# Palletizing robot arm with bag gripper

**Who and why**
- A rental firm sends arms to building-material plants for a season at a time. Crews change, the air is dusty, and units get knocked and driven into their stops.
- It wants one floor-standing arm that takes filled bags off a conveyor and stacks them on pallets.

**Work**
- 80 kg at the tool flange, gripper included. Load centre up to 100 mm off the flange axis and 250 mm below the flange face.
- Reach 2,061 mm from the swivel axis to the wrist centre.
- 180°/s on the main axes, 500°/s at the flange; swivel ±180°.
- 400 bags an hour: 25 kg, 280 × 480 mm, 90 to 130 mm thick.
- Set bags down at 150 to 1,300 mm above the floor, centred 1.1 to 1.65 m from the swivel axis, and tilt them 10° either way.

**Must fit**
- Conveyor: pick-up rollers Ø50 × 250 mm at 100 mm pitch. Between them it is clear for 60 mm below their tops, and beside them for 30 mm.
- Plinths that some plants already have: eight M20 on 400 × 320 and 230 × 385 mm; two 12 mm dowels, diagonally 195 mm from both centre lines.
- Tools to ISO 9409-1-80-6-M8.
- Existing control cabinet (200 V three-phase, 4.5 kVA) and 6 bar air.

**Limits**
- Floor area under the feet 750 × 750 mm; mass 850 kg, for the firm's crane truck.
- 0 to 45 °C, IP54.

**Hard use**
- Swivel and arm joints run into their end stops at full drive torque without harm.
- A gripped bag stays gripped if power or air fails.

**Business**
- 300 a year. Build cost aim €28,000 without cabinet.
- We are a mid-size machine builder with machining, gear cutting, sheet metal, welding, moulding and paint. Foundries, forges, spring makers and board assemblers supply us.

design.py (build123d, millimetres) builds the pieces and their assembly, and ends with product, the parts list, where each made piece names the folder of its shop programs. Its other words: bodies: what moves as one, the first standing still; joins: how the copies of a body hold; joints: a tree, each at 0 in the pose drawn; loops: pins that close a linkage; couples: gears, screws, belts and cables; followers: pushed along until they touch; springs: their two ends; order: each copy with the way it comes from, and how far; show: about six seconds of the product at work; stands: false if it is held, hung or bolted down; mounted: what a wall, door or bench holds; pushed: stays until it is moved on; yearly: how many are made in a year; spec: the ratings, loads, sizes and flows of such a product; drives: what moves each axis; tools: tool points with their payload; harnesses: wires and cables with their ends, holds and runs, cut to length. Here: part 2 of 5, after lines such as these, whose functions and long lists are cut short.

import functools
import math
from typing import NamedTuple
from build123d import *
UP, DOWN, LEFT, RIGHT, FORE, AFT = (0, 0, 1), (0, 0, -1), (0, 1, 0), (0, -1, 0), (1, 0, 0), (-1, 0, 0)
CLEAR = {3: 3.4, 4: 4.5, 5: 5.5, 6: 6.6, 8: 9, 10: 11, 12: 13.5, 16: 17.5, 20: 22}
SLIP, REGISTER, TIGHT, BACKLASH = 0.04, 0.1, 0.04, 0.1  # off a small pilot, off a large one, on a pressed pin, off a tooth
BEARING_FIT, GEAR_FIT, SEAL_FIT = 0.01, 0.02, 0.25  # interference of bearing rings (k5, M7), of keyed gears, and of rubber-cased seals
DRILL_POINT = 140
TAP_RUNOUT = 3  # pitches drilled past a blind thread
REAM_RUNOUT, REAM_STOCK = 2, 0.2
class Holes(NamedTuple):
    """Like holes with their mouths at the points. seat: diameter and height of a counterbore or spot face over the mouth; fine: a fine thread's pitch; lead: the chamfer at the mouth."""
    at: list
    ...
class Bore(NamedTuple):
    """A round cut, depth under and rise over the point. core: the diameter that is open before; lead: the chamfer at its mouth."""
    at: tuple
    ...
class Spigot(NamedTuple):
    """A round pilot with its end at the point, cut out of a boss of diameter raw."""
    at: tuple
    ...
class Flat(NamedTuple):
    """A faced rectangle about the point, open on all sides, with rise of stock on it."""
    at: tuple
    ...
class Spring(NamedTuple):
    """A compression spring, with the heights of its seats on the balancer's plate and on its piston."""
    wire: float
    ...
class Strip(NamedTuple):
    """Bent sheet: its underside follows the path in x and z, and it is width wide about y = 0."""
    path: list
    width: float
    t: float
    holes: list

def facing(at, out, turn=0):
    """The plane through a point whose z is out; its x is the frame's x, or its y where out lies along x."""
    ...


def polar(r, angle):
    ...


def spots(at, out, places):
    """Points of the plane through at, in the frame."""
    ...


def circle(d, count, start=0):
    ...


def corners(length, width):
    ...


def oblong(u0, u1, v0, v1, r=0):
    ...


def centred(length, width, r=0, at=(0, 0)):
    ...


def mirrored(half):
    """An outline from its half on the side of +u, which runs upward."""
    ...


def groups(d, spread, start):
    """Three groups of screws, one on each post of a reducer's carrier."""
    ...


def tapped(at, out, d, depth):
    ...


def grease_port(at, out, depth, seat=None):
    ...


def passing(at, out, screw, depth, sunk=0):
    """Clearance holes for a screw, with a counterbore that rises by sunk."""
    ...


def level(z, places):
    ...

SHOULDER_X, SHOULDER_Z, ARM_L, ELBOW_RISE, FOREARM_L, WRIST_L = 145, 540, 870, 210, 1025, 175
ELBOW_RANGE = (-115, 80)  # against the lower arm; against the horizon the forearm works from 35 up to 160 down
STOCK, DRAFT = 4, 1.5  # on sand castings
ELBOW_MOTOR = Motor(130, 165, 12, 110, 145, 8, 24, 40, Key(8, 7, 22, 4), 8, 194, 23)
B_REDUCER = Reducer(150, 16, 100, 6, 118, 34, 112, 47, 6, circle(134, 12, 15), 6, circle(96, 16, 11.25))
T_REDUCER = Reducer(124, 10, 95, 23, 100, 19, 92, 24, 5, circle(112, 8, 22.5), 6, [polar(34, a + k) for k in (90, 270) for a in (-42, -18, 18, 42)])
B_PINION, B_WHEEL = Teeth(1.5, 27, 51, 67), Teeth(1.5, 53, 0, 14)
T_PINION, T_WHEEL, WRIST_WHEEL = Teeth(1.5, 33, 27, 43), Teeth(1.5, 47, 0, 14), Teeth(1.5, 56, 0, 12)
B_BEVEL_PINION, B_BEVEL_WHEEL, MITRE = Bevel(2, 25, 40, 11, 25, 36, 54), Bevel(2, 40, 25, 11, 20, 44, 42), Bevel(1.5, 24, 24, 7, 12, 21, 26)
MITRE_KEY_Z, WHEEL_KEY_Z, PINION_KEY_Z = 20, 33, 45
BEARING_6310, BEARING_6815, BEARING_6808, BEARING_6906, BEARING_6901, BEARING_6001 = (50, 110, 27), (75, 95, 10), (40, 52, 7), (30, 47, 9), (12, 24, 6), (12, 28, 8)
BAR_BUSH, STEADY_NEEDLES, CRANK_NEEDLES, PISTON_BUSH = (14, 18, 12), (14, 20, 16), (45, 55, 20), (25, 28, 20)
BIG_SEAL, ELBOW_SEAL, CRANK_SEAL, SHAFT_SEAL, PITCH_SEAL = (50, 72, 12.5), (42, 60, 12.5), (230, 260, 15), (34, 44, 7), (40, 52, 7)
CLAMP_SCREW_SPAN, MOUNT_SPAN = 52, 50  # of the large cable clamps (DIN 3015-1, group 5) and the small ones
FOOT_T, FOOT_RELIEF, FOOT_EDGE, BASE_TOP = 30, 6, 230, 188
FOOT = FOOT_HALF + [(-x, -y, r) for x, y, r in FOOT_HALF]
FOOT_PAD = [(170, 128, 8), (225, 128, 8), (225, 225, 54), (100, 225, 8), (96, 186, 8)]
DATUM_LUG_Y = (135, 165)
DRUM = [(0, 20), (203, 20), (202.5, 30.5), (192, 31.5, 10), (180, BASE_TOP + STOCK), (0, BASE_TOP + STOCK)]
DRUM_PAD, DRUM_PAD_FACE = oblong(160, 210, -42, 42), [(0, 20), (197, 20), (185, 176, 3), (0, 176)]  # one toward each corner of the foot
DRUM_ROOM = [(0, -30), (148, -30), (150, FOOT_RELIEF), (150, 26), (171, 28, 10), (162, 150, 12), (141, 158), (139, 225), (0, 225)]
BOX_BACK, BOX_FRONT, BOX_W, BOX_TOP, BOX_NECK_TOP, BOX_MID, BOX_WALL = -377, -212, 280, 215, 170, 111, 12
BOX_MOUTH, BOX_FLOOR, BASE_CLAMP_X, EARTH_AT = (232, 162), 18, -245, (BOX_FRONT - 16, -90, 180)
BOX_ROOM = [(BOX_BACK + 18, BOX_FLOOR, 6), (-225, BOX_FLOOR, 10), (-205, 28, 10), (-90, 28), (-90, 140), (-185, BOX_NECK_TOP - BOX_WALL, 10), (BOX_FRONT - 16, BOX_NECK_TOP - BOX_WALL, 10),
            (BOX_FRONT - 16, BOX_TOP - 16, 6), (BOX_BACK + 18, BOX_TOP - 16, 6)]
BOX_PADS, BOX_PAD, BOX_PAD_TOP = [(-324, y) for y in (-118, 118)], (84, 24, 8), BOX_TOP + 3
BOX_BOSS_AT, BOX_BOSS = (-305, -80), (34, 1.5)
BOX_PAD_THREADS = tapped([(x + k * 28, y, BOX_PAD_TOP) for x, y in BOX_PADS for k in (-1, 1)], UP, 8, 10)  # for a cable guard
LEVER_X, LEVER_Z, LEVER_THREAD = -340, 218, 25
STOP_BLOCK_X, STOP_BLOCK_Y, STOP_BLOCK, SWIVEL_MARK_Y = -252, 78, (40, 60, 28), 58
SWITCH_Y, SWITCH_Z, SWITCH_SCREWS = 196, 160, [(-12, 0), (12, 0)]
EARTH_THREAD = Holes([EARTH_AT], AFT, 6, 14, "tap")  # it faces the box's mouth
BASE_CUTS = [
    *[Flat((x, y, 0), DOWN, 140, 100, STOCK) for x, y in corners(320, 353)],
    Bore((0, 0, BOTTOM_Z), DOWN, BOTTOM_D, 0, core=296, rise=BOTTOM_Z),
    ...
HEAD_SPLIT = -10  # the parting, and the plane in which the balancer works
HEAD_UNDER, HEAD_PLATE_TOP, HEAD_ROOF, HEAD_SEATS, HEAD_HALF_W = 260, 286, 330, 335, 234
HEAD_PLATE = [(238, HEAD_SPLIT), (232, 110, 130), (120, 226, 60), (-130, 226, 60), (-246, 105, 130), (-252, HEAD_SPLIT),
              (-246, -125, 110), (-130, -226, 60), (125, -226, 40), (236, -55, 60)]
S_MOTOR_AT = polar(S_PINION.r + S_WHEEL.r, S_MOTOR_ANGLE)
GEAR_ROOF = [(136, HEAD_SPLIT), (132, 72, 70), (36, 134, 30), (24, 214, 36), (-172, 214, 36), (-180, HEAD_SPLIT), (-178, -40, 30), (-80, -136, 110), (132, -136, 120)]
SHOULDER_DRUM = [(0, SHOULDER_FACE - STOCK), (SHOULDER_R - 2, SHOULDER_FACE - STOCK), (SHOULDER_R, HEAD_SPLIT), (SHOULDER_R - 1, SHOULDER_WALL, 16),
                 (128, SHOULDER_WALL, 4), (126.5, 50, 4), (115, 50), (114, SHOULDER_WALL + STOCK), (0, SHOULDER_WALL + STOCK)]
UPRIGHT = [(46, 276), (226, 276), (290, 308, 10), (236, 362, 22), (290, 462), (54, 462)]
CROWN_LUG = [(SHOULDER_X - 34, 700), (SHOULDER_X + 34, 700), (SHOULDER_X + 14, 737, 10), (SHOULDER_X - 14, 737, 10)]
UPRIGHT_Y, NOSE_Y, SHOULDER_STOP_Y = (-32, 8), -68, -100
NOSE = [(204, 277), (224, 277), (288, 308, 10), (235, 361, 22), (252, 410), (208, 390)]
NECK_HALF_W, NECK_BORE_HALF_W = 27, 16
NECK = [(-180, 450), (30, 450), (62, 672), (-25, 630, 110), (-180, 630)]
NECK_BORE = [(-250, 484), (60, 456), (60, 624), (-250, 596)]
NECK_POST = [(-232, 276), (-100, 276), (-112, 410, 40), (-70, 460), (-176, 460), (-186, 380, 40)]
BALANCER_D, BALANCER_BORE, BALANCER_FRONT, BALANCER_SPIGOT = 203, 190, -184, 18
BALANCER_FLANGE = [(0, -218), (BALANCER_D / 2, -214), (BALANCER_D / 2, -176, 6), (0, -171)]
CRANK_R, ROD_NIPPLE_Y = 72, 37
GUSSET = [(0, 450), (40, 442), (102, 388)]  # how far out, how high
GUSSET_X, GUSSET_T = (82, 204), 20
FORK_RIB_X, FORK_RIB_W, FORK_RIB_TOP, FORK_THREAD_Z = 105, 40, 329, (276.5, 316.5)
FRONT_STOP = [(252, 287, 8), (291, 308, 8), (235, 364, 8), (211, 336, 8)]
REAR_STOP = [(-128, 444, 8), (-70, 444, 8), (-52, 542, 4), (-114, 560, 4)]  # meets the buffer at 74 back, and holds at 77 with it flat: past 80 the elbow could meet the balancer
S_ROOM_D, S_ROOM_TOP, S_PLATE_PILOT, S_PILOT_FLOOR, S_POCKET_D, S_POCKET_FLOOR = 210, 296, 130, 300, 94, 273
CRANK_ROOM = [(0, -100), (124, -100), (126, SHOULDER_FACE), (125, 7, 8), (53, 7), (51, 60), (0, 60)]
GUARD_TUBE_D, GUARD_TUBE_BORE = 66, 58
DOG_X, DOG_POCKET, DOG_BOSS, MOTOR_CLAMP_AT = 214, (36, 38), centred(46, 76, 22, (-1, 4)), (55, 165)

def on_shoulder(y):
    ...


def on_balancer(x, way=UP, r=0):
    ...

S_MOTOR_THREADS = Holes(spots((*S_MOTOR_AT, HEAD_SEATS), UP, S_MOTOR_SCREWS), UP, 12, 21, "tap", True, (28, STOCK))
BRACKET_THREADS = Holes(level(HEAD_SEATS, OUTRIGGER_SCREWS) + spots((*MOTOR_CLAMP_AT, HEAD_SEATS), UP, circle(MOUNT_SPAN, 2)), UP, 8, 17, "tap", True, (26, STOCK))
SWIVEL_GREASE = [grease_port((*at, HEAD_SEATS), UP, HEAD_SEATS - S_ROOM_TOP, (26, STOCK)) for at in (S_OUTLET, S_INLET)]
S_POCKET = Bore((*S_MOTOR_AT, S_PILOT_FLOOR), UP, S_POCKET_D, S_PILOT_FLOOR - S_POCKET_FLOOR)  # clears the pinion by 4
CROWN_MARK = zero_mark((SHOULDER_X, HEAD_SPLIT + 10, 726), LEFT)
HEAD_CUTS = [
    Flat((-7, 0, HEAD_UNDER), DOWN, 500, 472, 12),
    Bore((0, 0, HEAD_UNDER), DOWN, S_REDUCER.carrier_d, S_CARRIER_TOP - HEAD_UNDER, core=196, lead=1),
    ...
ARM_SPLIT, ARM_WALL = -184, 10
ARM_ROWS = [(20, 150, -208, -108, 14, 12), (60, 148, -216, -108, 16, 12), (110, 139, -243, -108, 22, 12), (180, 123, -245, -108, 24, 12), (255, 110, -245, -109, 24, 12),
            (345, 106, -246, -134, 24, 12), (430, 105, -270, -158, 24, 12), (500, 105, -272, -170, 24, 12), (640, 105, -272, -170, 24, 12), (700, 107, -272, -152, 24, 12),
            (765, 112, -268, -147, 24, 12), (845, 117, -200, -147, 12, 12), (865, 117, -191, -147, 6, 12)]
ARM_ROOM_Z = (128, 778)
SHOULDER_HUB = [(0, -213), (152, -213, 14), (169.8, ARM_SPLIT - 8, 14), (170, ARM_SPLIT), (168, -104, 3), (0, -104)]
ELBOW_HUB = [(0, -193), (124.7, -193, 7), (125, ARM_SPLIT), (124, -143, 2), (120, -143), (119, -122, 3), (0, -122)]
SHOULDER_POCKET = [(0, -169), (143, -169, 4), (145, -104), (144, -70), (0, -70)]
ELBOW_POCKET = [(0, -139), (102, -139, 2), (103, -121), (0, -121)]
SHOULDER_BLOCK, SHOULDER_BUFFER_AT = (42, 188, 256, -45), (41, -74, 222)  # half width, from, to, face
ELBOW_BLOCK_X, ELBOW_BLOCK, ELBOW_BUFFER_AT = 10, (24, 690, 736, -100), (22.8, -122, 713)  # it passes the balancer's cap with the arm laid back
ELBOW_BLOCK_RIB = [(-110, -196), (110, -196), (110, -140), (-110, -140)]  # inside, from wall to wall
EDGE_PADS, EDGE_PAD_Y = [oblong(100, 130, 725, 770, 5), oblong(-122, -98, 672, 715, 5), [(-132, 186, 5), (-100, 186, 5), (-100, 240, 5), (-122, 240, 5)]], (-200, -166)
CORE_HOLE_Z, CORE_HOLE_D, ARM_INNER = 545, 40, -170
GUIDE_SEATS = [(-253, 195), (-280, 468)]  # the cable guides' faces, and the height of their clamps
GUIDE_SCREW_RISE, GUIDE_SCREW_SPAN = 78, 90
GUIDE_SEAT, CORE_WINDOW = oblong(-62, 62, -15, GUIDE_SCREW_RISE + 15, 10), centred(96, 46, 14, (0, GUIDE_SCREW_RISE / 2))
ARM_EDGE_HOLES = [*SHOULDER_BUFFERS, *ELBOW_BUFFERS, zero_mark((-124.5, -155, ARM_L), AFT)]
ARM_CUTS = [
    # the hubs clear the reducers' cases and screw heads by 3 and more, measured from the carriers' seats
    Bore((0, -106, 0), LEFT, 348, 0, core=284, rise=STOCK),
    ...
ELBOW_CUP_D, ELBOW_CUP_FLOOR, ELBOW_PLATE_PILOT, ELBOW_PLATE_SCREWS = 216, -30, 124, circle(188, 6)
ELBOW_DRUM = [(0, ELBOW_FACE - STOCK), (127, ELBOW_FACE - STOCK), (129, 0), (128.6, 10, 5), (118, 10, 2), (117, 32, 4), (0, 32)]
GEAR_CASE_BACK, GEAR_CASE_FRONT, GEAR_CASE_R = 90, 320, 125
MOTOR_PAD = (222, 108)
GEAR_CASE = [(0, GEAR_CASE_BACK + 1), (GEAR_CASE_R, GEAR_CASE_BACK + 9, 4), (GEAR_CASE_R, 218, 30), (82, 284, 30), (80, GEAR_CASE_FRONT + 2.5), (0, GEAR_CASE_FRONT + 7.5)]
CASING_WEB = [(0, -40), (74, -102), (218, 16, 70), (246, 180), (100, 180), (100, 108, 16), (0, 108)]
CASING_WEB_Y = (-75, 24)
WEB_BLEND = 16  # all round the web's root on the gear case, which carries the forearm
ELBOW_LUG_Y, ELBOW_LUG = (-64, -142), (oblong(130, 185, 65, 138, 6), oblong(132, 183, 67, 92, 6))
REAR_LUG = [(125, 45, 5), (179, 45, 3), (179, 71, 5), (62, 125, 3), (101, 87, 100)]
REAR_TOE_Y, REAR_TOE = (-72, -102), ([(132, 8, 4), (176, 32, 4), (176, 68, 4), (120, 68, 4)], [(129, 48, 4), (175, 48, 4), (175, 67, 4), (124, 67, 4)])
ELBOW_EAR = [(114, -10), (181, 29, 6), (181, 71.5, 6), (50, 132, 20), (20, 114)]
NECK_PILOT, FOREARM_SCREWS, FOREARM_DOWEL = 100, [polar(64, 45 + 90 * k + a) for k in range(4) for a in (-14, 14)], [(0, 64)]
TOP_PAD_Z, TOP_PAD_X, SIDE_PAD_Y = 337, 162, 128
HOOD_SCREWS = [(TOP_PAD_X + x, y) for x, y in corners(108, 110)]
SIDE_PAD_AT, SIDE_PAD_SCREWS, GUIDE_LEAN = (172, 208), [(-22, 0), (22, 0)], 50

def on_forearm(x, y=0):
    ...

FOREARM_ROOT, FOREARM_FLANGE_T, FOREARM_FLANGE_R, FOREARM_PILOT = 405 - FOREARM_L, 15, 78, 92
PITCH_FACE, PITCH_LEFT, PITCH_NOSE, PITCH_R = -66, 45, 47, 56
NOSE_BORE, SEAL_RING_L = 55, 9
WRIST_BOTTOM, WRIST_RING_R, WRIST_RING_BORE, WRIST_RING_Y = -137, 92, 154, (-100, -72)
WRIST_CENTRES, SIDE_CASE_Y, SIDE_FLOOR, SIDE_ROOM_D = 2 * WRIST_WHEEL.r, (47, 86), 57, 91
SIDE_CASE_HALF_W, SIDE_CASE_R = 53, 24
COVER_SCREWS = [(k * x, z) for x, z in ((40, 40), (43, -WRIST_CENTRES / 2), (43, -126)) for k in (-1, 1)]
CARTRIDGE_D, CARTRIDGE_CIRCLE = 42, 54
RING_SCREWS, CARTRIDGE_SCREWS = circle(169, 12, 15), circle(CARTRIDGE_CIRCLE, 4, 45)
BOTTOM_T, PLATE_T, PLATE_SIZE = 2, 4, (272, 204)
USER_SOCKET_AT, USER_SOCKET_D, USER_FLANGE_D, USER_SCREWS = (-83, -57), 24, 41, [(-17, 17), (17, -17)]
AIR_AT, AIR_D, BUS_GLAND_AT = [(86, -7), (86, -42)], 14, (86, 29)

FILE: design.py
# ---------------------------------------------------------------- balancer
# The springs are shut in a can, between its piston and a plate behind a retaining ring. The rod's pull holds the can on the horn.
# With the arm upright, an M12 screw in place of the cap's plug pushes the piston on and slackens the rod; without both, the piston rests on the welded cap.
# Two nested, shot-peened springs of opposite hands, 109 N/mm together, pull with 6.3 kN upright, 14.6 kN at 90 degrees and 19.9 kN at 135: 490 N m at 45, 1050 N m at 90.
# With Wahl's factor they bear 255 MPa upright, 600 at 90 degrees and 815 at 135.
OUTER_SPRING, INNER_SPRING = Spring(19, 170, 6, 355, 9, 4), Spring(15, 126, 8.5, 355, 12, 0)
CRANK_DISC_T, CRANK_DISC_Y, CRANK_SCREWS = 21, -43, groups(196, (-11, 11), 90)
CRANK_DISC = [(30, 0), ((CRANK_SEAL[0] - REGISTER) / 2, 0, -0.5), ((CRANK_SEAL[0] - REGISTER) / 2, CRANK_DISC_T, -1), (BIG_SEAL[1] / 2, CRANK_DISC_T, -0.5), (BIG_SEAL[1] / 2, 8), (30, 8)]
CRANK_DISC_HOLES = passing(level(10, [(x, -y) for x, y in CRANK_SCREWS]), UP, 10, 10, 11)
CRANK_PIN_D, CRANK_PIN_TOP, CRANK_COLLAR = 40, 47.5, (54, 22.7)  # the pin is of one piece with the disc
CRANK_PIN = [(0, CRANK_DISC_T), (CRANK_COLLAR[0] / 2, CRANK_DISC_T), (CRANK_COLLAR[0] / 2, CRANK_COLLAR[1]), (CRANK_PIN_D / 2, CRANK_COLLAR[1]), (CRANK_PIN_D / 2, CRANK_PIN_TOP, -0.5), (0, CRANK_PIN_TOP)]
CRANK_CIRCLIP = (37.5, 43.3, 45.15)  # DIN 983; pliers reach it through the motor's seat
ROD_L, ROD_T, ROD_W, ROD_EYES = 535, 20, 22, (38, 23)
BALANCER_ROD = mirrored([(ROD_EYES[0], -ROD_EYES[0], ROD_EYES[0]), (ROD_EYES[0], 20, ROD_EYES[0]), (ROD_W / 2, 50, 40), (ROD_W / 2, ROD_L - 40, 40), (ROD_EYES[1], ROD_L - 12, 30),
                         (ROD_EYES[1], ROD_L + ROD_EYES[1], ROD_EYES[1])])
ROD_BORES = [Bore((0, y, ROD_T), UP, seat[1], ROD_T, core=seat[1] - 2, lead=0.5) for y, seat in ((0, CRANK_NEEDLES), (ROD_L, PISTON_BUSH))]
ROD_WAY_OUT = (0, *polar(1, 195))  # drilled aslant through the big eye, from the bearing's groove to the nipple's hole
ROD_GREASE = [tapped([(0, ROD_NIPPLE_Y, 0)], DOWN, 6, 11), Holes([tuple(Vector(0, CRANK_NEEDLES[1] / 2, ROD_T / 2) + ROD_WAY_OUT)], ROD_WAY_OUT, 3, 10, blind=True)]
PISTON_T, PISTON_SKIRT, PISTON_RIM = 15, 92, BALANCER_BORE / 2 - 0.5
CLEVIS_PIN_Z, CLEVIS_SLOT, CLEVIS_PILOT, CLEVIS_HEAD = 55, (20.4, 52), 58, (70, -9)  # the clevis is pressed in from behind, and pulls by its head
CLEVIS = [(0, -PISTON_T), (CLEVIS_HEAD[0] / 2, -PISTON_T, -0.5), (CLEVIS_HEAD[0] / 2, CLEVIS_HEAD[1]), (CLEVIS_PILOT / 2 + TIGHT, CLEVIS_HEAD[1]), (CLEVIS_PILOT / 2 + TIGHT, 0), (28, 2),
          (28, CLEVIS_PIN_Z + 26, -2), (0, CLEVIS_PIN_Z + 26)]
CLEVIS_HOLE = Holes([(28, 0, CLEVIS_PIN_Z)], FORE, PISTON_BUSH[0], 56, "ream")
PISTON_PIN_R = ((PISTON_BUSH[0] - SLIP / 2) / 2, (PISTON_BUSH[0] + TIGHT) / 2)  # where it runs, and at the end that is pressed into one ear
PISTON_PIN = [(0, -25), (PISTON_PIN_R[1], -25, -1), (PISTON_PIN_R[1], -11), (PISTON_PIN_R[0], -11), (PISTON_PIN_R[0], 25, -1), (0, 25)]
PISTON = [(CLEVIS_HEAD[0] / 2 + 0.5, -PISTON_T), (89, -PISTON_T, -3), (89, -3), (PISTON_RIM, -3, -1), (PISTON_RIM, PISTON_SKIRT, -1), (OUTER_SPRING.outside / 2 + 2, PISTON_SKIRT, -1),
          (OUTER_SPRING.outside / 2 + 2, OUTER_SPRING.on_piston), (INNER_SPRING.outside / 2 + 1, OUTER_SPRING.on_piston), (INNER_SPRING.outside / 2 + 1, 0), (CLEVIS_PILOT / 2, 0),
          (CLEVIS_PILOT / 2, CLEVIS_HEAD[1], -0.5), (CLEVIS_HEAD[0] / 2 + 0.5, CLEVIS_HEAD[1])]
GUIDE_BAND = (BALANCER_BORE - 5, 15)  # ISO 10766; the rod's pin lies midway between the two, so that its side thrust doesn't cock the piston
PISTON_GROOVES = [(GUIDE_BAND[0], z - GUIDE_BAND[1] / 2, z + GUIDE_BAND[1] / 2) for z in (CLEVIS_PIN_Z - 25, CLEVIS_PIN_Z + 25)]  # the rear band keeps off the cap's weld, which draws the bore in
PISTON_HOLES = [Holes(level(0, circle(84, 4, 45)), UP, 8, PISTON_T),  # they vent the room behind it
                *[Holes([(way[0] * PISTON_RIM, 0, CLEVIS_PIN_Z)], way, 27, 10, "plunge") for way in (FORE, AFT)]]  # the rod's pin is pressed in through these
BALANCER_L, BALANCER_PILOT_R = 341, (BALANCER_BORE - REGISTER) / 2
CAN_RING, CAN_RING_Z = (184.5, 194.5, 3), BALANCER_SPIGOT + 1  # snap ring SB 190; on the robot the spigot stands close in front of it
CAN_GROOVE, SPRING_PLATE_Z = (CAN_RING[1], CAN_RING_Z, CAN_RING_Z + CAN_RING[2] + 0.15), CAN_RING_Z + CAN_RING[2]
SPRING_BOSSES = [spring.outside / 2 - spring.wire - 1 for spring in (OUTER_SPRING, INNER_SPRING)]
SPRING_PLATE = [(43, 0), (BALANCER_PILOT_R - 0.1, 0, -0.3), (BALANCER_PILOT_R - 0.1, OUTER_SPRING.on_plate, -1), (SPRING_BOSSES[0], OUTER_SPRING.on_plate), (SPRING_BOSSES[0], INNER_SPRING.on_plate, -0.5),
                (SPRING_BOSSES[1], INNER_SPRING.on_plate), (SPRING_BOSSES[1], 20, -1), (43, 20)]
BALANCER_CAP = [(91, -3), (BALANCER_PILOT_R, -3, -0.5), (BALANCER_PILOT_R, 0), (BALANCER_D / 2, 0), (BALANCER_D / 2, 21, 20), (0, 21), (0, 9), (91, 9, 4)]
JACK_THREAD = Holes([(0, 0, 21)], UP, 12, 12, "tap")
TUBE_HOLES = [Holes([(way[0] * BALANCER_D / 2, way[1] * BALANCER_D / 2, BALANCER_SPIGOT / 2)], way, CLEAR[8], 7) for way in (FORE, RIGHT, AFT)]

# ---------------------------------------------------------------- elbow and forearm drives
U_PLATE_T = 16
U_PLATE = [(ELBOW_MOTOR.pilot_d / 2, 0, -0.5), (106, 0, -1), (106, U_PLATE_T, -0.5), ((ELBOW_PLATE_PILOT - REGISTER) / 2, U_PLATE_T), ((ELBOW_PLATE_PILOT - REGISTER) / 2, 24, -1),
           (24, 24), (24, 19), (ELBOW_SEAL[1] / 2, 19), (ELBOW_SEAL[1] / 2, 4, -0.5), (ELBOW_MOTOR.pilot_d / 2, 4)]
U_PLATE_HOLES = [passing(level(0, ELBOW_PLATE_SCREWS), DOWN, 10, U_PLATE_T), Holes(level(0, circle(ELBOW_MOTOR.screw_circle, 4, 45)), DOWN, 8, U_PLATE_T, "tap")]
NECK_L, NECK_BACK = FOREARM_L + FOREARM_ROOT - GEAR_CASE_FRONT, -159
FOREARM_NECK = [(BEARING_6906[1] / 2, NECK_BACK, -0.5), (34, NECK_BACK, -1), (42, -40), ((NECK_PILOT - REGISTER) / 2, -36), ((NECK_PILOT - REGISTER) / 2, 0), (FOREARM_FLANGE_R, 0, -1),
                (FOREARM_FLANGE_R, NECK_L, -1), ((FOREARM_PILOT - REGISTER) / 2, NECK_L), ((FOREARM_PILOT - REGISTER) / 2, NECK_L + 8, -1), (40, NECK_L + 8), (40, -20), (20, -45),
                (20, NECK_BACK + 17), (SHAFT_SEAL[1] / 2, NECK_BACK + 17), (SHAFT_SEAL[1] / 2, NECK_BACK + 10), (BEARING_6906[1] / 2, NECK_BACK + 10)]  # the rear bearing floats by 1 as the forearm warms
NECK_GROOVE = (148, 14, 22)
NECK_HOLES = [passing(level(NECK_L, FOREARM_SCREWS), UP, 10, NECK_L), Holes(level(NECK_L, FOREARM_DOWEL), UP, 8, NECK_L, "ream")]
NECK_THREADS = tapped([(-FOREARM_FLANGE_R, 0, z) for z in (34, 58)], AFT, 6, 12)  # for the user's brackets; screws blank them
TUBE_BACK, TUBE_NOSE, TUBE_D, TUBE_BORE = 136 - FOREARM_L, -30, 35, 17
# A sealed needle bearing, pressed into a honed seat from the tail, steadies the turn shaft: it whirls at 5200 rpm, and runs at 2750.
STEADY_Z, STEADY_WAY = TUBE_BACK + 200, 20.5
STEADY_SEAT = [(TUBE_BORE / 2, STEADY_Z + 20), (STEADY_NEEDLES[1] / 2, STEADY_Z + 19.5), (STEADY_NEEDLES[1] / 2, STEADY_Z), (STEADY_WAY / 2, STEADY_Z)]
TUBE_GEAR_Z, TUBE_SHOULDER, TUBE_FRONT_SHOULDER = TUBE_BACK + 6, TUBE_BACK + 33, -B_BEVEL_PINION.back - 2 * BEARING_6906[2]
PITCH_TUBE = [(BEARING_6901[1] / 2, TUBE_BACK, -0.3), (15, TUBE_BACK, -0.5), (15, TUBE_SHOULDER), (17, TUBE_SHOULDER, -0.5), (17, TUBE_SHOULDER + 14), (TUBE_D / 2, TUBE_SHOULDER + 15),
              (TUBE_D / 2, TUBE_FRONT_SHOULDER - 15), (17, TUBE_FRONT_SHOULDER - 14), (17, TUBE_FRONT_SHOULDER, -0.5), (15, TUBE_FRONT_SHOULDER), (15, -B_BEVEL_PINION.back, -0.5),
              (B_BEVEL_PINION.bore / 2, -B_BEVEL_PINION.back), (B_BEVEL_PINION.bore / 2, TUBE_NOSE, -0.5), (BAR_BUSH[1] / 2, TUBE_NOSE, -0.3), (BAR_BUSH[1] / 2, TUBE_NOSE - 12),
              (TUBE_BORE / 2, TUBE_NOSE - 12), *STEADY_SEAT, (STEADY_WAY / 2, TUBE_GEAR_Z), (BEARING_6901[1] / 2, TUBE_GEAR_Z)]
TUBE_CIRCLIP, TUBE_KEYS = (28.6, TUBE_GEAR_Z - 1.6, TUBE_GEAR_Z), (TUBE_GEAR_Z + 9, -PINION_KEY_Z)
SEAL_LANDS = [(TUBE_SHOULDER, TUBE_SHOULDER + 14), (TUBE_FRONT_SHOULDER - 14, TUBE_FRONT_SHOULDER)]
# The front seal goes over the shaft's nose in a ring of its own, which is also the shoulder of the bearings.
SEAL_RING = [(20, 0), ((BEARING_6906[1] - SLIP) / 2, 0, -0.5), ((BEARING_6906[1] - SLIP) / 2, SEAL_RING_L), (SHAFT_SEAL[1] / 2, SEAL_RING_L, -0.4), (SHAFT_SEAL[1] / 2, 1.5), (20, 1.5)]
BAR_GEAR_Z, BAR_NOSE, BAR_D, WHEEL_HUB_L = TUBE_BACK - 18, -13, BAR_BUSH[0], 18
# A pack of shims, 0.1 to 2 thick and drawn at 1, sets each mitre gear's backlash. It is chosen by gauging the built shaft from its locating face, before the gear is pressed on.
MITRE_SHIM = (12.1, 18, 1)  # DIN 988
MITRE_SEAT = MITRE.back + MITRE_SHIM[2]
TURN_BAR = [(0, BAR_GEAR_Z - 4), (6, BAR_GEAR_Z - 4, -0.5), (6, TUBE_GEAR_Z), (BAR_D / 2, TUBE_GEAR_Z), (BAR_D / 2, -MITRE_SEAT, -0.3), (6, -MITRE_SEAT), (6, BAR_NOSE, -0.5), (0, BAR_NOSE)]
BAR_CIRCLIP, BAR_KEYS = (11.5, BAR_GEAR_Z - 1.1, BAR_GEAR_Z), (BAR_GEAR_Z + 9, -MITRE_KEY_Z)


def wheel(teeth, bore, hub_d):
    """The blank of a spur wheel with its hub on the side of +z. Its press fit carries the reversing torque, and a key backs it up."""
    r = (bore - GEAR_FIT) / 2
    return [(r, 0, -0.3), (teeth.tip, 0), (teeth.tip, teeth.z1), (hub_d / 2, teeth.z1), (hub_d / 2, WHEEL_HUB_L, -0.5), (r, WHEEL_HUB_L, -0.5)]


PITCH_WHEEL, TURN_WHEEL, CROSS_WHEEL = wheel(B_WHEEL, 30, 40), wheel(T_WHEEL, 12, 20), wheel(WRIST_WHEEL, 12, 21)

# ---------------------------------------------------------------- wrist
CARTRIDGE_TOP = SIDE_FLOOR + 6
CROSS_BEARING_Z, CROSS_WHEEL_Z = (MITRE_SEAT, CARTRIDGE_TOP - BEARING_6001[2]), CARTRIDGE_TOP + WHEEL_HUB_L
CARTRIDGE = [(14, MITRE_SEAT, -0.5), (BEARING_6808[0] / 2, MITRE_SEAT, -1), (BEARING_6808[0] / 2, SIDE_CASE_Y[0]), ((CARTRIDGE_D - SLIP) / 2, SIDE_CASE_Y[0] + 1),
             ((CARTRIDGE_D - SLIP) / 2, SIDE_FLOOR), (33, SIDE_FLOOR), (33, CARTRIDGE_TOP, -0.5), (14, CARTRIDGE_TOP, -0.5),
             (14, CROSS_BEARING_Z[1]), (12, CROSS_BEARING_Z[1]), (12, MITRE_SEAT + 8), (14, MITRE_SEAT + 8)]
CARTRIDGE_HOLES = passing(level(CARTRIDGE_TOP, CARTRIDGE_SCREWS), UP, 5, 6)
CROSS_WHEEL_HOLES = Holes(level(0, circle(CARTRIDGE_CIRCLE, 4, 50)), DOWN, 13, WRIST_WHEEL.z1)  # the wheel is pressed on at the bench, and the cartridge's screws go in through these
CROSS_SHAFT = [(0, 13), (6, 13, -0.5), (6, MITRE_SEAT + 8), (7.5, MITRE_SEAT + 8), (7.5, CROSS_BEARING_Z[1]), (6, CROSS_BEARING_Z[1]), (6, CROSS_WHEEL_Z + 3.5, -0.5), (0, CROSS_WHEEL_Z + 3.5)]
CROSS_CIRCLIP, CROSS_KEYS = (11.5, CROSS_WHEEL_Z, CROSS_WHEEL_Z + 1.1), (MITRE_KEY_Z, CROSS_WHEEL_Z - 9)
PITCH_COVER_SEAT = B_REDUCER.face - PITCH_FACE + WRIST_RING_Y[0]
PITCH_COVER = [(0, PITCH_COVER_SEAT), (B_REDUCER.carrier_d / 2, PITCH_COVER_SEAT), (B_REDUCER.carrier_d / 2, 10, -0.5), (61, 10), (68, -3), ((WRIST_RING_BORE - REGISTER) / 2, -3, -0.5),
               ((WRIST_RING_BORE - REGISTER) / 2, 0), (WRIST_RING_R, 0, -0.5), (WRIST_RING_R, 9, 3), (62, 27, 6), (0, 27)]
PITCH_COVER_HOLES = [passing(level(8, RING_SCREWS), UP, 5, 8, 10), passing(level(20, B_REDUCER.carrier_screws), UP, 6, 7, 7), grease_port((0, 0, 23), UP, 10, (18, 4))]
SIDE_COVER_T, SIDE_COVER_EDGE = 12, 6
SIDE_COVER = mirrored([(SIDE_CASE_HALF_W, WRIST_BOTTOM, 8), (SIDE_CASE_HALF_W, SIDE_CASE_HALF_W, SIDE_CASE_R)])
SIDE_COVER_HOLES = [passing(level(6, COVER_SCREWS), UP, 5, 6, 6), grease_port((0, -WRIST_CENTRES / 2, SIDE_COVER_T), UP, SIDE_COVER_T)]
# Tool flange: ISO 9409-1-80-6-M8
FLANGE_T, FLANGE_FLAT = WRIST_L + WRIST_BOTTOM - T_REDUCER.face, 51
TOOL_FLANGE = [(0, 6), (25, 6), (25, 0, -0.5), (50, 0, -0.5), (50, 8), (56, 8, -0.5), (56, FLANGE_T + 2, -0.5), (T_REDUCER.carrier_d / 2, FLANGE_T + 2, -0.3), (T_REDUCER.carrier_d / 2, FLANGE_T), (0, FLANGE_T)]
TOOL_SCREWS, TOOL_DOWEL = circle(80, 6, 30), (-40, 0)
FLANGE_CUTS = [passing(level(7, T_REDUCER.carrier_screws), DOWN, 6, 7, 7), Holes(level(0, TOOL_SCREWS), DOWN, 8, FLANGE_T, "tap"),
                Holes([(*TOOL_DOWEL, 0)], DOWN, 8, FLANGE_T, "ream"), Holes([(42, 0, 0)], DOWN, 6, 10, "ream", True), Flat((0, FLANGE_FLAT, 12), LEFT, 60, 20, 6)]

# ---------------------------------------------------------------- cable guides
CONDUIT_D, CLAMP_SIZE, CLAMP_RISE, CLAMP_SEAT = 42, (71, 30, 58), 29, 48
LINE_D, LINE_CLAMP_SIZE, LINE_CLAMP_RISE, LINE_CLAMP_SEAT = 21, (68, 18, 30), 15, 22
BUNDLE_D, CLAMP_INSERT_Z, CLIP_D, CLIP_RISE = 28, 38, 5.6, 5
CLAMP_SCREWS = [(-CLAMP_SCREW_SPAN / 2, 0), (CLAMP_SCREW_SPAN / 2, 0)]
OUTRIGGER_T, OUTRIGGER_CLAMPS = 6, [(-165, -96, 90), (-275, -206, 0)]  # place and turn; the second aims the conduit's slack outward
OUTRIGGER = [(-315, -185, 8), (-315, -227, 8), (-86, -227, 8), (-86, -56, 8), (-186, -56, 8)]
OUTRIGGER_THREADS = Holes([at for x, y, turn in OUTRIGGER_CLAMPS for at in spots((x, y, OUTRIGGER_T), UP, circle(CLAMP_SCREW_SPAN, 2, turn))], UP, 6, OUTRIGGER_T, "tap")
GUIDE_T, GUIDE_HALF_L, GUIDE_LIP, GUIDE_RISES = 3, 94, polar(18, -15), (0, 70)  # rises: from each clamp to its plate's middle
GUIDE_SCREWS = [(k * GUIDE_SCREW_SPAN / 2, GUIDE_SCREW_RISE) for k in (-1, 1)]
GUIDE_TIE_HOLES = passing(level(GUIDE_T, [(-64, -62), (-64, 62)]), UP, 6, GUIDE_T)
GUIDE_PLATE = Strip([(-GUIDE_HALF_L - GUIDE_LIP[0], GUIDE_LIP[1]), (-GUIDE_HALF_L, 0), (GUIDE_HALF_L, 0), (GUIDE_HALF_L + GUIDE_LIP[0], GUIDE_LIP[1])], 170, GUIDE_T, [
    passing([(v - rise, u, GUIDE_T) for rise in GUIDE_RISES for u, v in places], UP, d, GUIDE_T) for d, places in ((6, CLAMP_SCREWS), (8, GUIDE_SCREWS))] + [GUIDE_TIE_HOLES])
BRACKET_FACE, ELBOW_CLAMP_OUT, SOCKET_OUT, SOCKET_Y, ELBOW_AIR_Y = 32, 186, 50, -38, (6, 42)
PAD_SCREWS = [p[::-1] for p in SIDE_PAD_SCREWS]
ELBOW_GUIDE = Strip([(-16, 0), (BRACKET_FACE, 0), (BRACKET_FACE, 226)], 76, 6, [
    passing(level(6, PAD_SCREWS), UP, 8, 6), Holes([(BRACKET_FACE, 0, ELBOW_CLAMP_OUT + u) for u, _ in CLAMP_SCREWS], FORE, 6, 6, "tap")])
SOCKET_BRACKET = Strip([(-16, 0), (BRACKET_FACE, 0), (BRACKET_FACE, 75)], 130, PLATE_T, [
    passing(level(PLATE_T, PAD_SCREWS), UP, 8, PLATE_T), Holes([(BRACKET_FACE, SOCKET_Y, SOCKET_OUT)], FORE, USER_SOCKET_D + 0.5, PLATE_T),
    Holes([(BRACKET_FACE, y, SOCKET_OUT) for y in ELBOW_AIR_Y], FORE, AIR_D + 0.5, PLATE_T), Holes(spots((BRACKET_FACE, SOCKET_Y, SOCKET_OUT), FORE, USER_SCREWS), FORE, 4, PLATE_T, "tap")])
HOOD = Strip([(-63, 0), (-39, 0), (-39, 62), (39, 62), (39, 0), (63, 0)], 164, 2, [passing([(x - TOP_PAD_X, y, 2) for x, y in HOOD_SCREWS], UP, 6, 2)])

# ---------------------------------------------------------------- gripper, with the flange face as its origin
ADAPTER_L, FRAME_SIZE, FRAME_T = 55, (360, 280), 15  # the adapter lets frame and hoses turn under the raised forearm
FRAME_UNDER = -ADAPTER_L - FRAME_T
ADAPTER = [(20, -ADAPTER_L - 5), (25 - SLIP / 2, -ADAPTER_L - 5, -0.5), (25 - SLIP / 2, -ADAPTER_L), (60, -ADAPTER_L, -1), (60, 25 - ADAPTER_L, -1), (50, 25 - ADAPTER_L, 2), (50, 0, -1),
           (25 - SLIP / 2, 0), (25 - SLIP / 2, 5, -0.5), (20, 5)]
# The adapter goes on the flange first. The finished gripper is screwed to it from below, with its jaws open and through the top pad.
ADAPTER_SCREWS = corners(78, 70)
ADAPTER_HOLES = [passing(level(-22, TOOL_SCREWS), DOWN, 8, 22, ADAPTER_L - 22), Holes([(*TOOL_DOWEL, -ADAPTER_L)], DOWN, 8, ADAPTER_L, "ream"), tapped(level(-ADAPTER_L, ADAPTER_SCREWS), DOWN, 8, 17)]
CHEEK_X, CHEEK_T, CHEEK_SCREW_Y, PIVOT_Y, PIVOT_Z, JAW_BUSH = 160, 15, (-110, 0, 110), 110, FRAME_UNDER - 93, (25, 32, 15)
CHEEK = mirrored([(58, FRAME_UNDER - 44, 14), (80, PIVOT_Z - 29, 18), (138, PIVOT_Z - 29, 22), (138, FRAME_UNDER)])
CHEEK_CUTS = [*[Bore((y, PIVOT_Z, CHEEK_T), UP, JAW_BUSH[1], CHEEK_T, core=JAW_BUSH[1] - 2, lead=0.5) for y in (-PIVOT_Y, PIVOT_Y)], tapped([(y, FRAME_UNDER, CHEEK_T / 2) for y in CHEEK_SCREW_Y], LEFT, 6, 17)]
JAW_SHAFT_L, JAW_T, JAW_ARM_X, JAW_LEVER_X, JAW_LEVER_R, JAW_LEVER_LEAN = 360, 12, 145.5, 95, 50, 23
JAW_SHAFT = [(0, -JAW_SHAFT_L / 2), (JAW_BUSH[0] / 2, -JAW_SHAFT_L / 2, -1), (JAW_BUSH[0] / 2, JAW_SHAFT_L / 2, -1), (0, JAW_SHAFT_L / 2)]
JAW_SHAFT_HOLE, JAW_PIN_D = JAW_BUSH[0] + 0.3, 14
BLADE_OUT, BLADE_DROP, BLADE_H, BLADE_L, BLADE_T, BLADE_SCREW_Z = 52, 200, 68, 540, 4, (25, 55)
TINE_L, TINE_W, TINE_PITCH, TINE_R = 135, 40, 100, 10
JAW_ARM = [(24, 24, 24), (-24, 24, 24), (-24, -20, 24), (BLADE_OUT, -98, 20), (BLADE_OUT, 8 - BLADE_DROP, 3), (BLADE_OUT + 20, 8 - BLADE_DROP, 10), (BLADE_OUT + 20, -84, 40), (24, -32, 20)]
JAW_ARM_HOLES = Holes([(BLADE_OUT, z - BLADE_DROP, JAW_T / 2) for z in BLADE_SCREW_Z], AFT, 6, 20, "tap")
JAW_LEVER, JAW_LEVER_HOLE = mirrored([(24, -23, 20), (14, JAW_LEVER_R + 15, 13)]), Holes([(0, JAW_LEVER_R, JAW_T)], UP, JAW_PIN_D, JAW_T, "ream")
BLADE = Strip([(0, 0), (TINE_L, 0), (TINE_L, BLADE_H)], BLADE_L, BLADE_T, [passing([(TINE_L - BLADE_T, k * (JAW_ARM_X + JAW_T / 2), z) for k in (-1, 1) for z in BLADE_SCREW_Z], AFT, 6, BLADE_T)])
TINE_GAPS = [oblong(-20, TINE_L - 24, (k - 0.5) * TINE_PITCH + TINE_W / 2, (k + 0.5) * TINE_PITCH - TINE_W / 2, 12) for k in range(-2, 3)]
LEVER_PIN = polar(JAW_LEVER_R, 90 - JAW_LEVER_LEAN)
LUG_Y, LUG_DROP, LUG_SCREW_Y = -105, 58, (-24, -8, 8)
LUG = [(15, -15, 14), (15, LUG_DROP), (-31, LUG_DROP), (-31, 22, 10), (-13, -15, 14)]
LUG_HOLES = [Holes([(0, 0, JAW_T)], UP, JAW_PIN_D, JAW_T, "ream"), tapped([(x, LUG_DROP, JAW_T / 2) for x in LUG_SCREW_Y], LEFT, 6, 17)]
JAW_STROKE, PAD_STROKE, PAD_CYLINDER, PAD_CYLINDER_SCREWS, PAD_PLATE_SCREWS = 39, 75, (60, 144, 123), corners(44, 126), corners(36, 48)  # the pad clamps bags 80 to 145 thick
PAD = Strip([(-85, 18), (-85, 0), (85, 0), (85, 18)], 250, 2, [passing(level(0, [p[::-1] for p in PAD_PLATE_SCREWS]), DOWN, 6, 2), Holes(level(0, [p[::-1] for p in ADAPTER_SCREWS]), DOWN, 16, 2)])
VALVE_AT, VALVE_SIZE, VALVE_SCREWS, GRIPPER_CLAMP_AT = (0, 105), (50, 96, 50), [(0, -38), (0, 38)], (-122, 36)
VALVE_INLET, CHECK_VALVE_L, SWITCH_SOCKETS = (VALVE_SIZE[0] / 2, -8, 15), 22, [(-16, -38), (-16, 38), (16, -38)]
# Jaw cylinders: ISO 21287. At 6 bar each holds its jaw shut with 139 N m; a 25 kg bag, the top pad and the swivel's 2.1 g at full reach ask 114.
JAW_BORE, JAW_BARREL, JAW_BARREL_Z, JAW_PORT_Z, HOSE_HOLE_D = 80, 95.5, (32, 128), (40, 120), 22
JAW_ROD_D, CYLINDER_SWITCH = 20, (6, 5, 50)  # the switch lies in a slot of its cylinder, and reports both ends of the stroke
HOSE_HOLES = [(k * JAW_LEVER_X, k * (LUG_Y + z)) for k in (1, -1) for z in JAW_PORT_Z] + [(68, 54), (-68, -54), (0, -82)]
LUG_SCREWS = [(k * JAW_LEVER_X, k * (LUG_Y + y)) for k in (1, -1) for y in LUG_SCREW_Y]
CHEEK_SCREWS = [(k * (CHEEK_X + CHEEK_T / 2), y) for k in (1, -1) for y in CHEEK_SCREW_Y]
FRAME_CUTS = [
    Bore((0, 0, -ADAPTER_L), UP, 50, FRAME_T, core=46, lead=0.5),
    passing(level(-ADAPTER_L, CHEEK_SCREWS + LUG_SCREWS + PAD_CYLINDER_SCREWS), UP, 6, FRAME_T),
    Holes(spots((*VALVE_AT, -ADAPTER_L), UP, [p[::-1] for p in VALVE_SCREWS]), UP, 6, FRAME_T, "tap"),
    Holes(spots((*GRIPPER_CLAMP_AT, -ADAPTER_L), UP, [(-MOUNT_SPAN / 2, 0), (MOUNT_SPAN / 2, 0)]), UP, 8, FRAME_T, "tap"),
    Holes([(*TOOL_DOWEL, -ADAPTER_L)], UP, 8, FRAME_T, "ream"),
    passing(level(FRAME_UNDER, ADAPTER_SCREWS), DOWN, 8, FRAME_T),
]


# ================================================================ sketches and features
def trace(points):
    """An outline as (start, end, centre, turn): a line, or an arc that turns left (1) or right (-1)."""
    bends = []
    for k, point in enumerate(points):
        before, here, after = (complex(*p[:2]) for p in (points[k - 1], point, points[(k + 1) % len(points)]))
        size = point[2] if len(point) > 2 else 0
        coming, going = (here - before) / abs(here - before), (after - here) / abs(after - here)
        angle = math.atan2((going / coming).imag, (going / coming).real)
        back = size * math.tan(abs(angle) / 2) if size > 0 else -size
        side = math.copysign(1, angle) if size > 0 else 0
        bends.append((here - coming * back, here + going * back, here - coming * back + coming * 1j * side * size, side))
    steps = []
    for bend, following in zip(bends, bends[1:] + bends[:1]):
        steps += [bend, (bend[1], following[0], 0j, 0)]
    return [(*((p.real, p.imag) for p in step[:3]), step[3]) for step in steps if abs(step[1] - step[0]) > 1e-6]


def outline(points, plane=Plane.XY):
    """The sketch of an outline on a plane."""
    edges = []
    for start, end, centre, side in trace(points):
        a, b, c = Vector(start), Vector(end), Vector(centre)
        edges.append(Edge.make_three_point_arc(a, c + ((a + b) / 2 - c).normalized() * (a - c).length, b) if side else Edge.make_line(a, b))
    return plane * Face(Wire(edges))


def inset(points, by):
    """The outline moved inward."""
    moved = []
    for k, point in enumerate(points):
        before, here, after = (complex(*p[:2]) for p in (points[k - 1], point, points[(k + 1) % len(points)]))
        coming, going = (here - before) / abs(here - before), (after - here) / abs(after - here)
        at = here + 1j * by * (coming + going) / (1 + (going / coming).real)
        moved.append((at.real, at.imag, *(max(r - math.copysign(1, (going / coming).imag) * by, 1) if r > 0 else r for r in point[2:])))
    return moved


def side_plane(y):
    """x and z of the frame, seen from the right."""
    return Plane.XZ.offset(-y)


def drafted(points, plane, *heights, draft=DRAFT, edge=0, mode=Mode.ADD):
    """An extrusion that narrows away from its plane, to one side or to both, with its far edges rounded."""
    halves = []
    for height in heights:
        with BuildPart(mode=Mode.PRIVATE) as half:
            far = plane.offset(height)
            loft([outline(points, plane), outline(inset(points, abs(height) * math.tan(math.radians(draft))), far)], ruled=True)
            if edge:
                fillet([e for e in half.edges() if abs(far.to_local_coords(e @ 0.5).Z) < 0.01], edge)
        halves.append(half.part)
    add(halves[0] + halves[1:] if halves[1:] else halves[0], mode=mode)


def turned(profile, plane=Plane.XY, mode=Mode.ADD):
    """A profile revolved about the plane's z."""
    revolve(outline(profile, Plane(plane.origin, plane.x_dir, -plane.y_dir)), Axis(plane.origin, plane.z_dir), mode=mode)


def ring(bore, outside, z0, z1, edge=0):
    """The profile of a ring or disc with chamfered edges."""
    inner = -edge if bore else 0
    return [(bore / 2, z0, inner), (outside / 2, z0, -edge), (outside / 2, z1, -edge), (bore / 2, z1, inner)]


def drill_size(holes):
    """The drill's diameter, and the depth to its shoulder."""
    if holes.kind == "tap":
        return holes.d - holes.pitch, holes.depth + holes.blind * TAP_RUNOUT * holes.pitch
    if holes.kind == "ream":
        return holes.d - REAM_STOCK, holes.depth + holes.blind * REAM_RUNOUT
    return holes.d, holes.depth


def point_length(d):
    return d / 2 / math.tan(math.radians(DRILL_POINT / 2))


def cut_profile(cut):
    """The room that a round cut leaves."""
    r = cut.d / 2
    if isinstance(cut, Spigot):
        return [(r, -cut.depth), (cut.raw / 2, -cut.depth), (cut.raw / 2, 0), (r - cut.lead, 0), (r, -cut.lead)]
    if isinstance(cut, Bore):
        mouth = [(r, -cut.lead), (r + cut.lead, 0)] if cut.lead else [(r, cut.rise)]
        return [(0, -cut.depth), (r, -cut.depth), *mouth, (0, mouth[-1][1])]
    d, depth = drill_size(cut)
    floor = [(0, -depth - point_length(d)), (d / 2, -depth)] if cut.blind else [(0, -depth), (r, -depth)]
    step = [(d / 2, -cut.depth), (r, -cut.depth)] if cut.blind and d < cut.d else []
    seat = [(cut.seat[0] / 2, 0), (cut.seat[0] / 2, cut.seat[1]), (0, cut.seat[1])] if cut.seat else [(0, 0)]
    return [*floor, *step, *[(r, -cut.lead)] * bool(cut.lead), (r + cut.lead, 0), *seat]


def machine(cuts):
    """Cuts flats, bores, pilots and holes."""
    for cut in cuts:
        if isinstance(cut, Flat):
            with Locations(facing(cut.at, cut.out)):
                Box(cut.length, cut.width, cut.rise, align=(Align.CENTER, Align.CENTER, Align.MIN), mode=Mode.SUBTRACT)
            continue
        room = Solid.revolve(outline(cut_profile(cut), Plane.XZ), 360, Axis.Z)
        with Locations(*[facing(at, cut.out) for at in (cut.at if isinstance(cut, Holes) else [cut.at])]):
            add(room, mode=Mode.SUBTRACT, clean=False)

def faired(rows, count):
    """Rows at even steps, on smooth curves that pass through the given ones and never overshoot them."""
    rates = [[(v - u) / (b[0] - a[0]) for u, v in zip(a, b)] for a, b in zip(rows, rows[1:])]
    slopes = [rates[0], *([2 * p * q / (p + q) if p * q > 0 else 0 for p, q in zip(a, b)] for a, b in zip(rates, rates[1:])), rates[-1]]
    even = []
    for i in range(count):
        place = rows[0][0] + i * (rows[-1][0] - rows[0][0]) / (count - 1)
        k = min(sum(row[0] <= place for row in rows), len(rates)) - 1
        span = rows[k + 1][0] - rows[k][0]
        t = (place - rows[k][0]) / span
        even.append([(1 + 2 * t) * (1 - t) ** 2 * a + t * (1 - t) ** 2 * span * p + t * t * (3 - 2 * t) * b + t * t * (t - 1) * span * q
                     for a, b, p, q in zip(rows[k], rows[k + 1], slopes[k], slopes[k + 1])])
    return even


def slab(points, plane, height, edge=0, mode=Mode.ADD):
    """A straight extrusion along the plane's normal, with the edges of both ends rounded."""
    with BuildPart(mode=Mode.PRIVATE) as block:
        extrude(outline(points, plane), height, dir=plane.z_dir)
        if edge:
            fillet([e for e in block.edges() if abs((e % 0.5).dot(plane.z_dir)) < 0.01], edge)
    add(block.part, mode=mode)


def blend(body, radius):
    """Fillets the last feature into the body."""
    fillet(body.edges(Select.NEW), radius)


# ================================================================ castings
@functools.cache
def base_body():
    with BuildPart() as pads:
        for turn in (45, 135, 225, 315):
            drafted(DRUM_PAD, facing((0, 0, FOOT_T), UP, turn), BASE_TOP)
        turned(DRUM_PAD_FACE, mode=Mode.INTERSECT)
    with BuildPart() as body:
        split = Plane.XY.offset(FOOT_RELIEF)
        drafted(FOOT, split, FOOT_T + 2 - FOOT_RELIEF, edge=3)
        for pad in (FOOT_PAD, [(-x, y, r) for x, y, r in FOOT_PAD[::-1]]):
            drafted(pad, split, -FOOT_RELIEF - STOCK)
            drafted([(-x, -y, r) for x, y, r in pad], split, -FOOT_RELIEF - STOCK)
        drafted(oblong(220, FOOT_EDGE + STOCK, *DATUM_LUG_Y), split, 20)
        drafted(oblong(-DATUM_LUG_Y[1], -DATUM_LUG_Y[0], -FOOT_EDGE - STOCK, -220), split, 20)
        turned(DRUM)
        add(pads.part)
        # connector box, its neck, and the boss of the zone switch
        drafted(oblong(BOX_BACK - 7, BOX_FRONT, -BOX_W / 2, BOX_W / 2), split, BOX_TOP - FOOT_RELIEF, draft=1, edge=3)
        drafted(oblong(BOX_FRONT - 20, -100, 1 - BOX_W / 2, BOX_W / 2 - 1), split, BOX_NECK_TOP - FOOT_RELIEF, draft=1, edge=8)
        drafted(oblong(-26, 26, 170, SWITCH_Y + 6, 6), split, 168, draft=1)
        # pivot boss of the stop lever, and the blocks that it swings against
        turned([(0, 0), (31, 0), (30, 12), (0, 12)], facing((LEVER_X, 0, LEVER_Z + STOCK - 12), UP))
        blend(body, 2.5)
        length, width, height = STOP_BLOCK
        for y in (-STOP_BLOCK_Y, STOP_BLOCK_Y):
            drafted(oblong(-length / 2, length / 2, -width / 2, width / 2, 6), facing((STOP_BLOCK_X, y, BOX_TOP - 1), UP), height, edge=3)
            blend(body, 2.5)
        for at in BOX_PADS:
            drafted(centred(*BOX_PAD, at), Plane.XY.offset(BOX_TOP), BOX_PAD_TOP - BOX_TOP, draft=20)
        d, height = BOX_BOSS
        turned([(0, 0), (d / 2 + 0.5, 0), (d / 2, height), (0, height)], facing((*BOX_BOSS_AT, BOX_TOP), UP))
    return body.part


@functools.cache
def base_core():
    with BuildPart() as core:
        turned(DRUM_ROOM)
        inside = BOX_W - 2 * BOX_WALL - 6
        slab(BOX_ROOM, side_plane(inside / 2), inside, edge=5)
        width, height = BOX_MOUTH
        slab(oblong(-width / 2, width / 2, -height / 2, height / 2, 16), facing((BOX_BACK + 26, 0, BOX_MID), AFT), 60)
        turned(ring(0, 44, LEVER_Z - LEVER_THREAD, LEVER_Z), facing((LEVER_X, 0, 0), UP), Mode.SUBTRACT)
    return core.part


def make_base():
    with BuildPart() as base:
        add(base_body())
        add(base_core(), mode=Mode.SUBTRACT)
        machine([*BASE_CUTS, EARTH_THREAD, BOX_PAD_THREADS])
    return base.part


@functools.cache
def head_body():
    with BuildPart() as body:
        split, under = side_plane(HEAD_SPLIT), HEAD_UNDER - STOCK
        # turntable, with the roof of the gear room and the ribs that end in the lifting pads
        drafted(HEAD_PLATE, Plane.XY.offset(under), HEAD_PLATE_TOP - under, draft=0, edge=8)
        drafted(GEAR_ROOF, Plane.XY.offset(HEAD_UNDER), HEAD_ROOF - HEAD_UNDER, draft=0, edge=8)
        blend(body, 2.5)
        for x in (-FORK_RIB_X, FORK_RIB_X):
            rib = [(x - FORK_RIB_W / 2, under), (x + FORK_RIB_W / 2, under), (x + FORK_RIB_W / 2, FORK_RIB_TOP, 6), (x - FORK_RIB_W / 2, FORK_RIB_TOP, 6)]
            slab(rib, side_plane(HEAD_HALF_W + STOCK), 2 * (HEAD_HALF_W + STOCK))
        turned(ring(0, 152, HEAD_ROOF - 10, HEAD_SEATS + STOCK), facing((*S_MOTOR_AT, 0), UP))
        slab(centred(76, 26, 12, MOTOR_CLAMP_AT), Plane.XY.offset(HEAD_UNDER), HEAD_SEATS + STOCK - HEAD_UNDER)
        with Locations(*[(x, y, HEAD_UNDER) for x, y, _ in S_MOTOR_THREADS.at]):
            Cylinder(S_MOTOR_THREADS.seat[0] / 2 - 2, HEAD_SEATS + STOCK - HEAD_UNDER, align=(Align.CENTER, Align.CENTER, Align.MIN))
        for holes in (BRACKET_THREADS, *SWIVEL_GREASE):
            with Locations(*[(x, y, HEAD_SEATS + STOCK - 10) for x, y, _ in holes.at]):
                Cylinder(holes.seat[0] / 2 - 2, 20)
        # shoulder housing on its upright and gussets
        turned(SHOULDER_DRUM, facing(on_shoulder(0), LEFT, 90))
        drafted(UPRIGHT, split, *(HEAD_SPLIT - y for y in UPRIGHT_Y), edge=6)
        blend(body, 2.5)
        for x in GUSSET_X:
            loft([outline(inset(oblong(x - GUSSET_T / 2, x + GUSSET_T / 2, 270, z, 7), y / 40), side_plane(y)) for y, z in GUSSET], ruled=True)
        drafted(NOSE, split, HEAD_SPLIT - NOSE_Y, edge=3)
        drafted(FRONT_STOP, split, HEAD_SPLIT - SHOULDER_STOP_Y)
        drafted(CROWN_LUG, split, 10, -10, edge=3)
        # horn that carries the balancer
        drafted(NECK, split, NECK_HALF_W, -NECK_HALF_W, edge=12)
        blend(body, 10)
        drafted(NECK_POST, split, 10, -10, edge=4)
        drafted(REAR_STOP, split, HEAD_SPLIT - SHOULDER_STOP_Y)
        turned(BALANCER_FLANGE, facing(on_balancer(0), FORE))
        # boss of the stop dog
        drafted(DOG_BOSS, facing((DOG_X, 0, HEAD_UNDER), UP), 58, draft=0, edge=6)
    return body.part


@functools.cache
def head_core():
    with BuildPart() as core:
        turned(CRANK_ROOM, facing(on_shoulder(0), LEFT))
        slab(NECK_BORE, side_plane(HEAD_SPLIT + NECK_BORE_HALF_W), 2 * NECK_BORE_HALF_W, edge=5)
        room, tube = S_ROOM_D / 2 - STOCK, GUARD_TUBE_D / 2 - STOCK
        turned([(0, 240), (room, 240), (room, S_ROOM_TOP - STOCK, 4), (tube, S_ROOM_TOP - STOCK), (tube, 345), (0, 345)])
        pocket, floor = S_POCKET_D / 2 - STOCK, S_POCKET_FLOOR + STOCK
        turned([(0, floor), (pocket, floor, 2), (pocket, 304), (61, 304), (61, 345), (0, 345)], facing((*S_MOTOR_AT, 0), UP))
    return core.part


def make_swivel_head():
    with BuildPart() as head:
        add(head_body())
        add(head_core(), mode=Mode.SUBTRACT)
        machine([*HEAD_CUTS, S_POCKET, S_MOTOR_THREADS, CROWN_MARK])
    return head.part


def arm_section(z, half, outer, inner, outer_r, inner_r, wall=0):
    """The lower arm's section, which leans in from the parting to both faces."""
    lean = math.tan(math.radians(2))
    shape = mirrored([(half - lean * (ARM_SPLIT - outer), outer, outer_r), (half, ARM_SPLIT), (half - lean * (inner - ARM_SPLIT), inner, inner_r)])
    if wall:
        shape = oblong(wall + 2 - half, half - wall - 2, outer + wall, inner - wall, 14)
    return outline(shape, Plane.XY.offset(z))


@functools.cache
def arm_body():
    with BuildPart() as body:
        loft([arm_section(*row) for row in faired(ARM_ROWS, 30)])
        turned(SHOULDER_HUB, facing((0, 0, 0), LEFT, 90))
        blend(body, 10)
        turned(ELBOW_HUB, facing((0, 0, ARM_L), LEFT, -90))
        blend(body, 10)
        for (half, z0, z1, face), x, root in ((SHOULDER_BLOCK, 0, -116), (ELBOW_BLOCK, ELBOW_BLOCK_X, -172)):
            drafted(oblong(x - half, x + half, z0, z1, 9), side_plane(root), root - face, edge=3)
            blend(body, 8)
        for pad in EDGE_PADS:
            drafted(pad, side_plane(ARM_SPLIT), *(ARM_SPLIT - y for y in EDGE_PAD_Y), edge=3)
        for y, z in GUIDE_SEATS:
            drafted(GUIDE_SEAT, facing((0, y + 14, z), RIGHT), 14 + STOCK, draft=4)
            blend(body, 5)
    return body.part


@functools.cache
def arm_core():
    with BuildPart() as core:
        loft([arm_section(*row, ARM_WALL) for row in faired(ARM_ROWS, 30) if ARM_ROOM_Z[0] <= row[0] <= ARM_ROOM_Z[1] + 1])
        slab(oblong(-90, 90, -169, -120, 8), Plane.XY.offset(95), 50)
        slab(oblong(-28, 28, SHOULDER_BLOCK[1] + 13, SHOULDER_BLOCK[2] - 13, 10), side_plane(-62), 70)
        turned(SHOULDER_POCKET, facing((0, 0, 0), LEFT, 90))
        turned([(0, -190), (17, -190), (16, -135), (0, -135)], facing((0, 0, CORE_HOLE_Z), LEFT))
        for y, z in GUIDE_SEATS:
            drafted(CORE_WINDOW, facing((0, y + 30, z), RIGHT), 70, draft=2)
        slab(ELBOW_BLOCK_RIB, Plane.XY.offset(ELBOW_BUFFER_AT[2] - 7), 14, mode=Mode.SUBTRACT)
    return core.part


def make_lower_arm():
    with BuildPart() as arm:
        add(arm_body())
        add(arm_core(), mode=Mode.SUBTRACT)
        turned(ELBOW_POCKET, facing((0, 0, ARM_L), LEFT), Mode.SUBTRACT)
        machine(ARM_CUTS + ARM_EDGE_HOLES)
    return arm.part


def beside_arm(points, end):
    """An outline along and across the lower arm, as the casing sees it at that end of the elbow's range."""
    along, side = complex(*polar(1, ELBOW_RANGE[end] - 90)), 2 * end - 1
    return [((along * complex(u, side * v)).real, (along * complex(u, side * v)).imag, *r) for u, v, *r in points][::side]


@functools.cache
def casing_body():
    with BuildPart() as body:
        split = side_plane(0)
        turned(GEAR_CASE, facing(on_forearm(0), FORE, 45))
        drafted(CASING_WEB, split, *(-y for y in CASING_WEB_Y), edge=10)
        blend(body, WEB_BLEND)
        turned(ELBOW_DRUM, facing((0, 0, 0), LEFT, 180))
        loft([outline(beside_arm(shape, 1), side_plane(y)) for y, shape in zip(ELBOW_LUG_Y, ELBOW_LUG)], ruled=True)
        blend(body, 5)
        drafted(beside_arm(ELBOW_EAR, 0), split, -CASING_WEB_Y[0])
        drafted(beside_arm(REAR_LUG, 0), split, -ELBOW_LUG_Y[1], draft=1)
        loft([outline(beside_arm(shape, 0), side_plane(y)) for y, shape in zip(REAR_TOE_Y, REAR_TOE)], ruled=True)
        width, height = MOTOR_PAD
        drafted(oblong(GEAR_CASE_BACK - 5, GEAR_CASE_BACK + 18, ELBOW_RISE - height / 2, ELBOW_RISE + height / 2), split, width / 2, -width / 2, draft=1.2)
        drafted(oblong(TOP_PAD_X - 64, TOP_PAD_X + 64, 290, TOP_PAD_Z + 5), split, 66, -66, edge=4)
        for way in (-1, 1):
            drafted(oblong(106, 216, ELBOW_RISE - 52, ELBOW_RISE + 46, 14), side_plane(way * 104), -way * (SIDE_PAD_Y + STOCK - 104), draft=4)
            blend(body, 10)
    return body.part
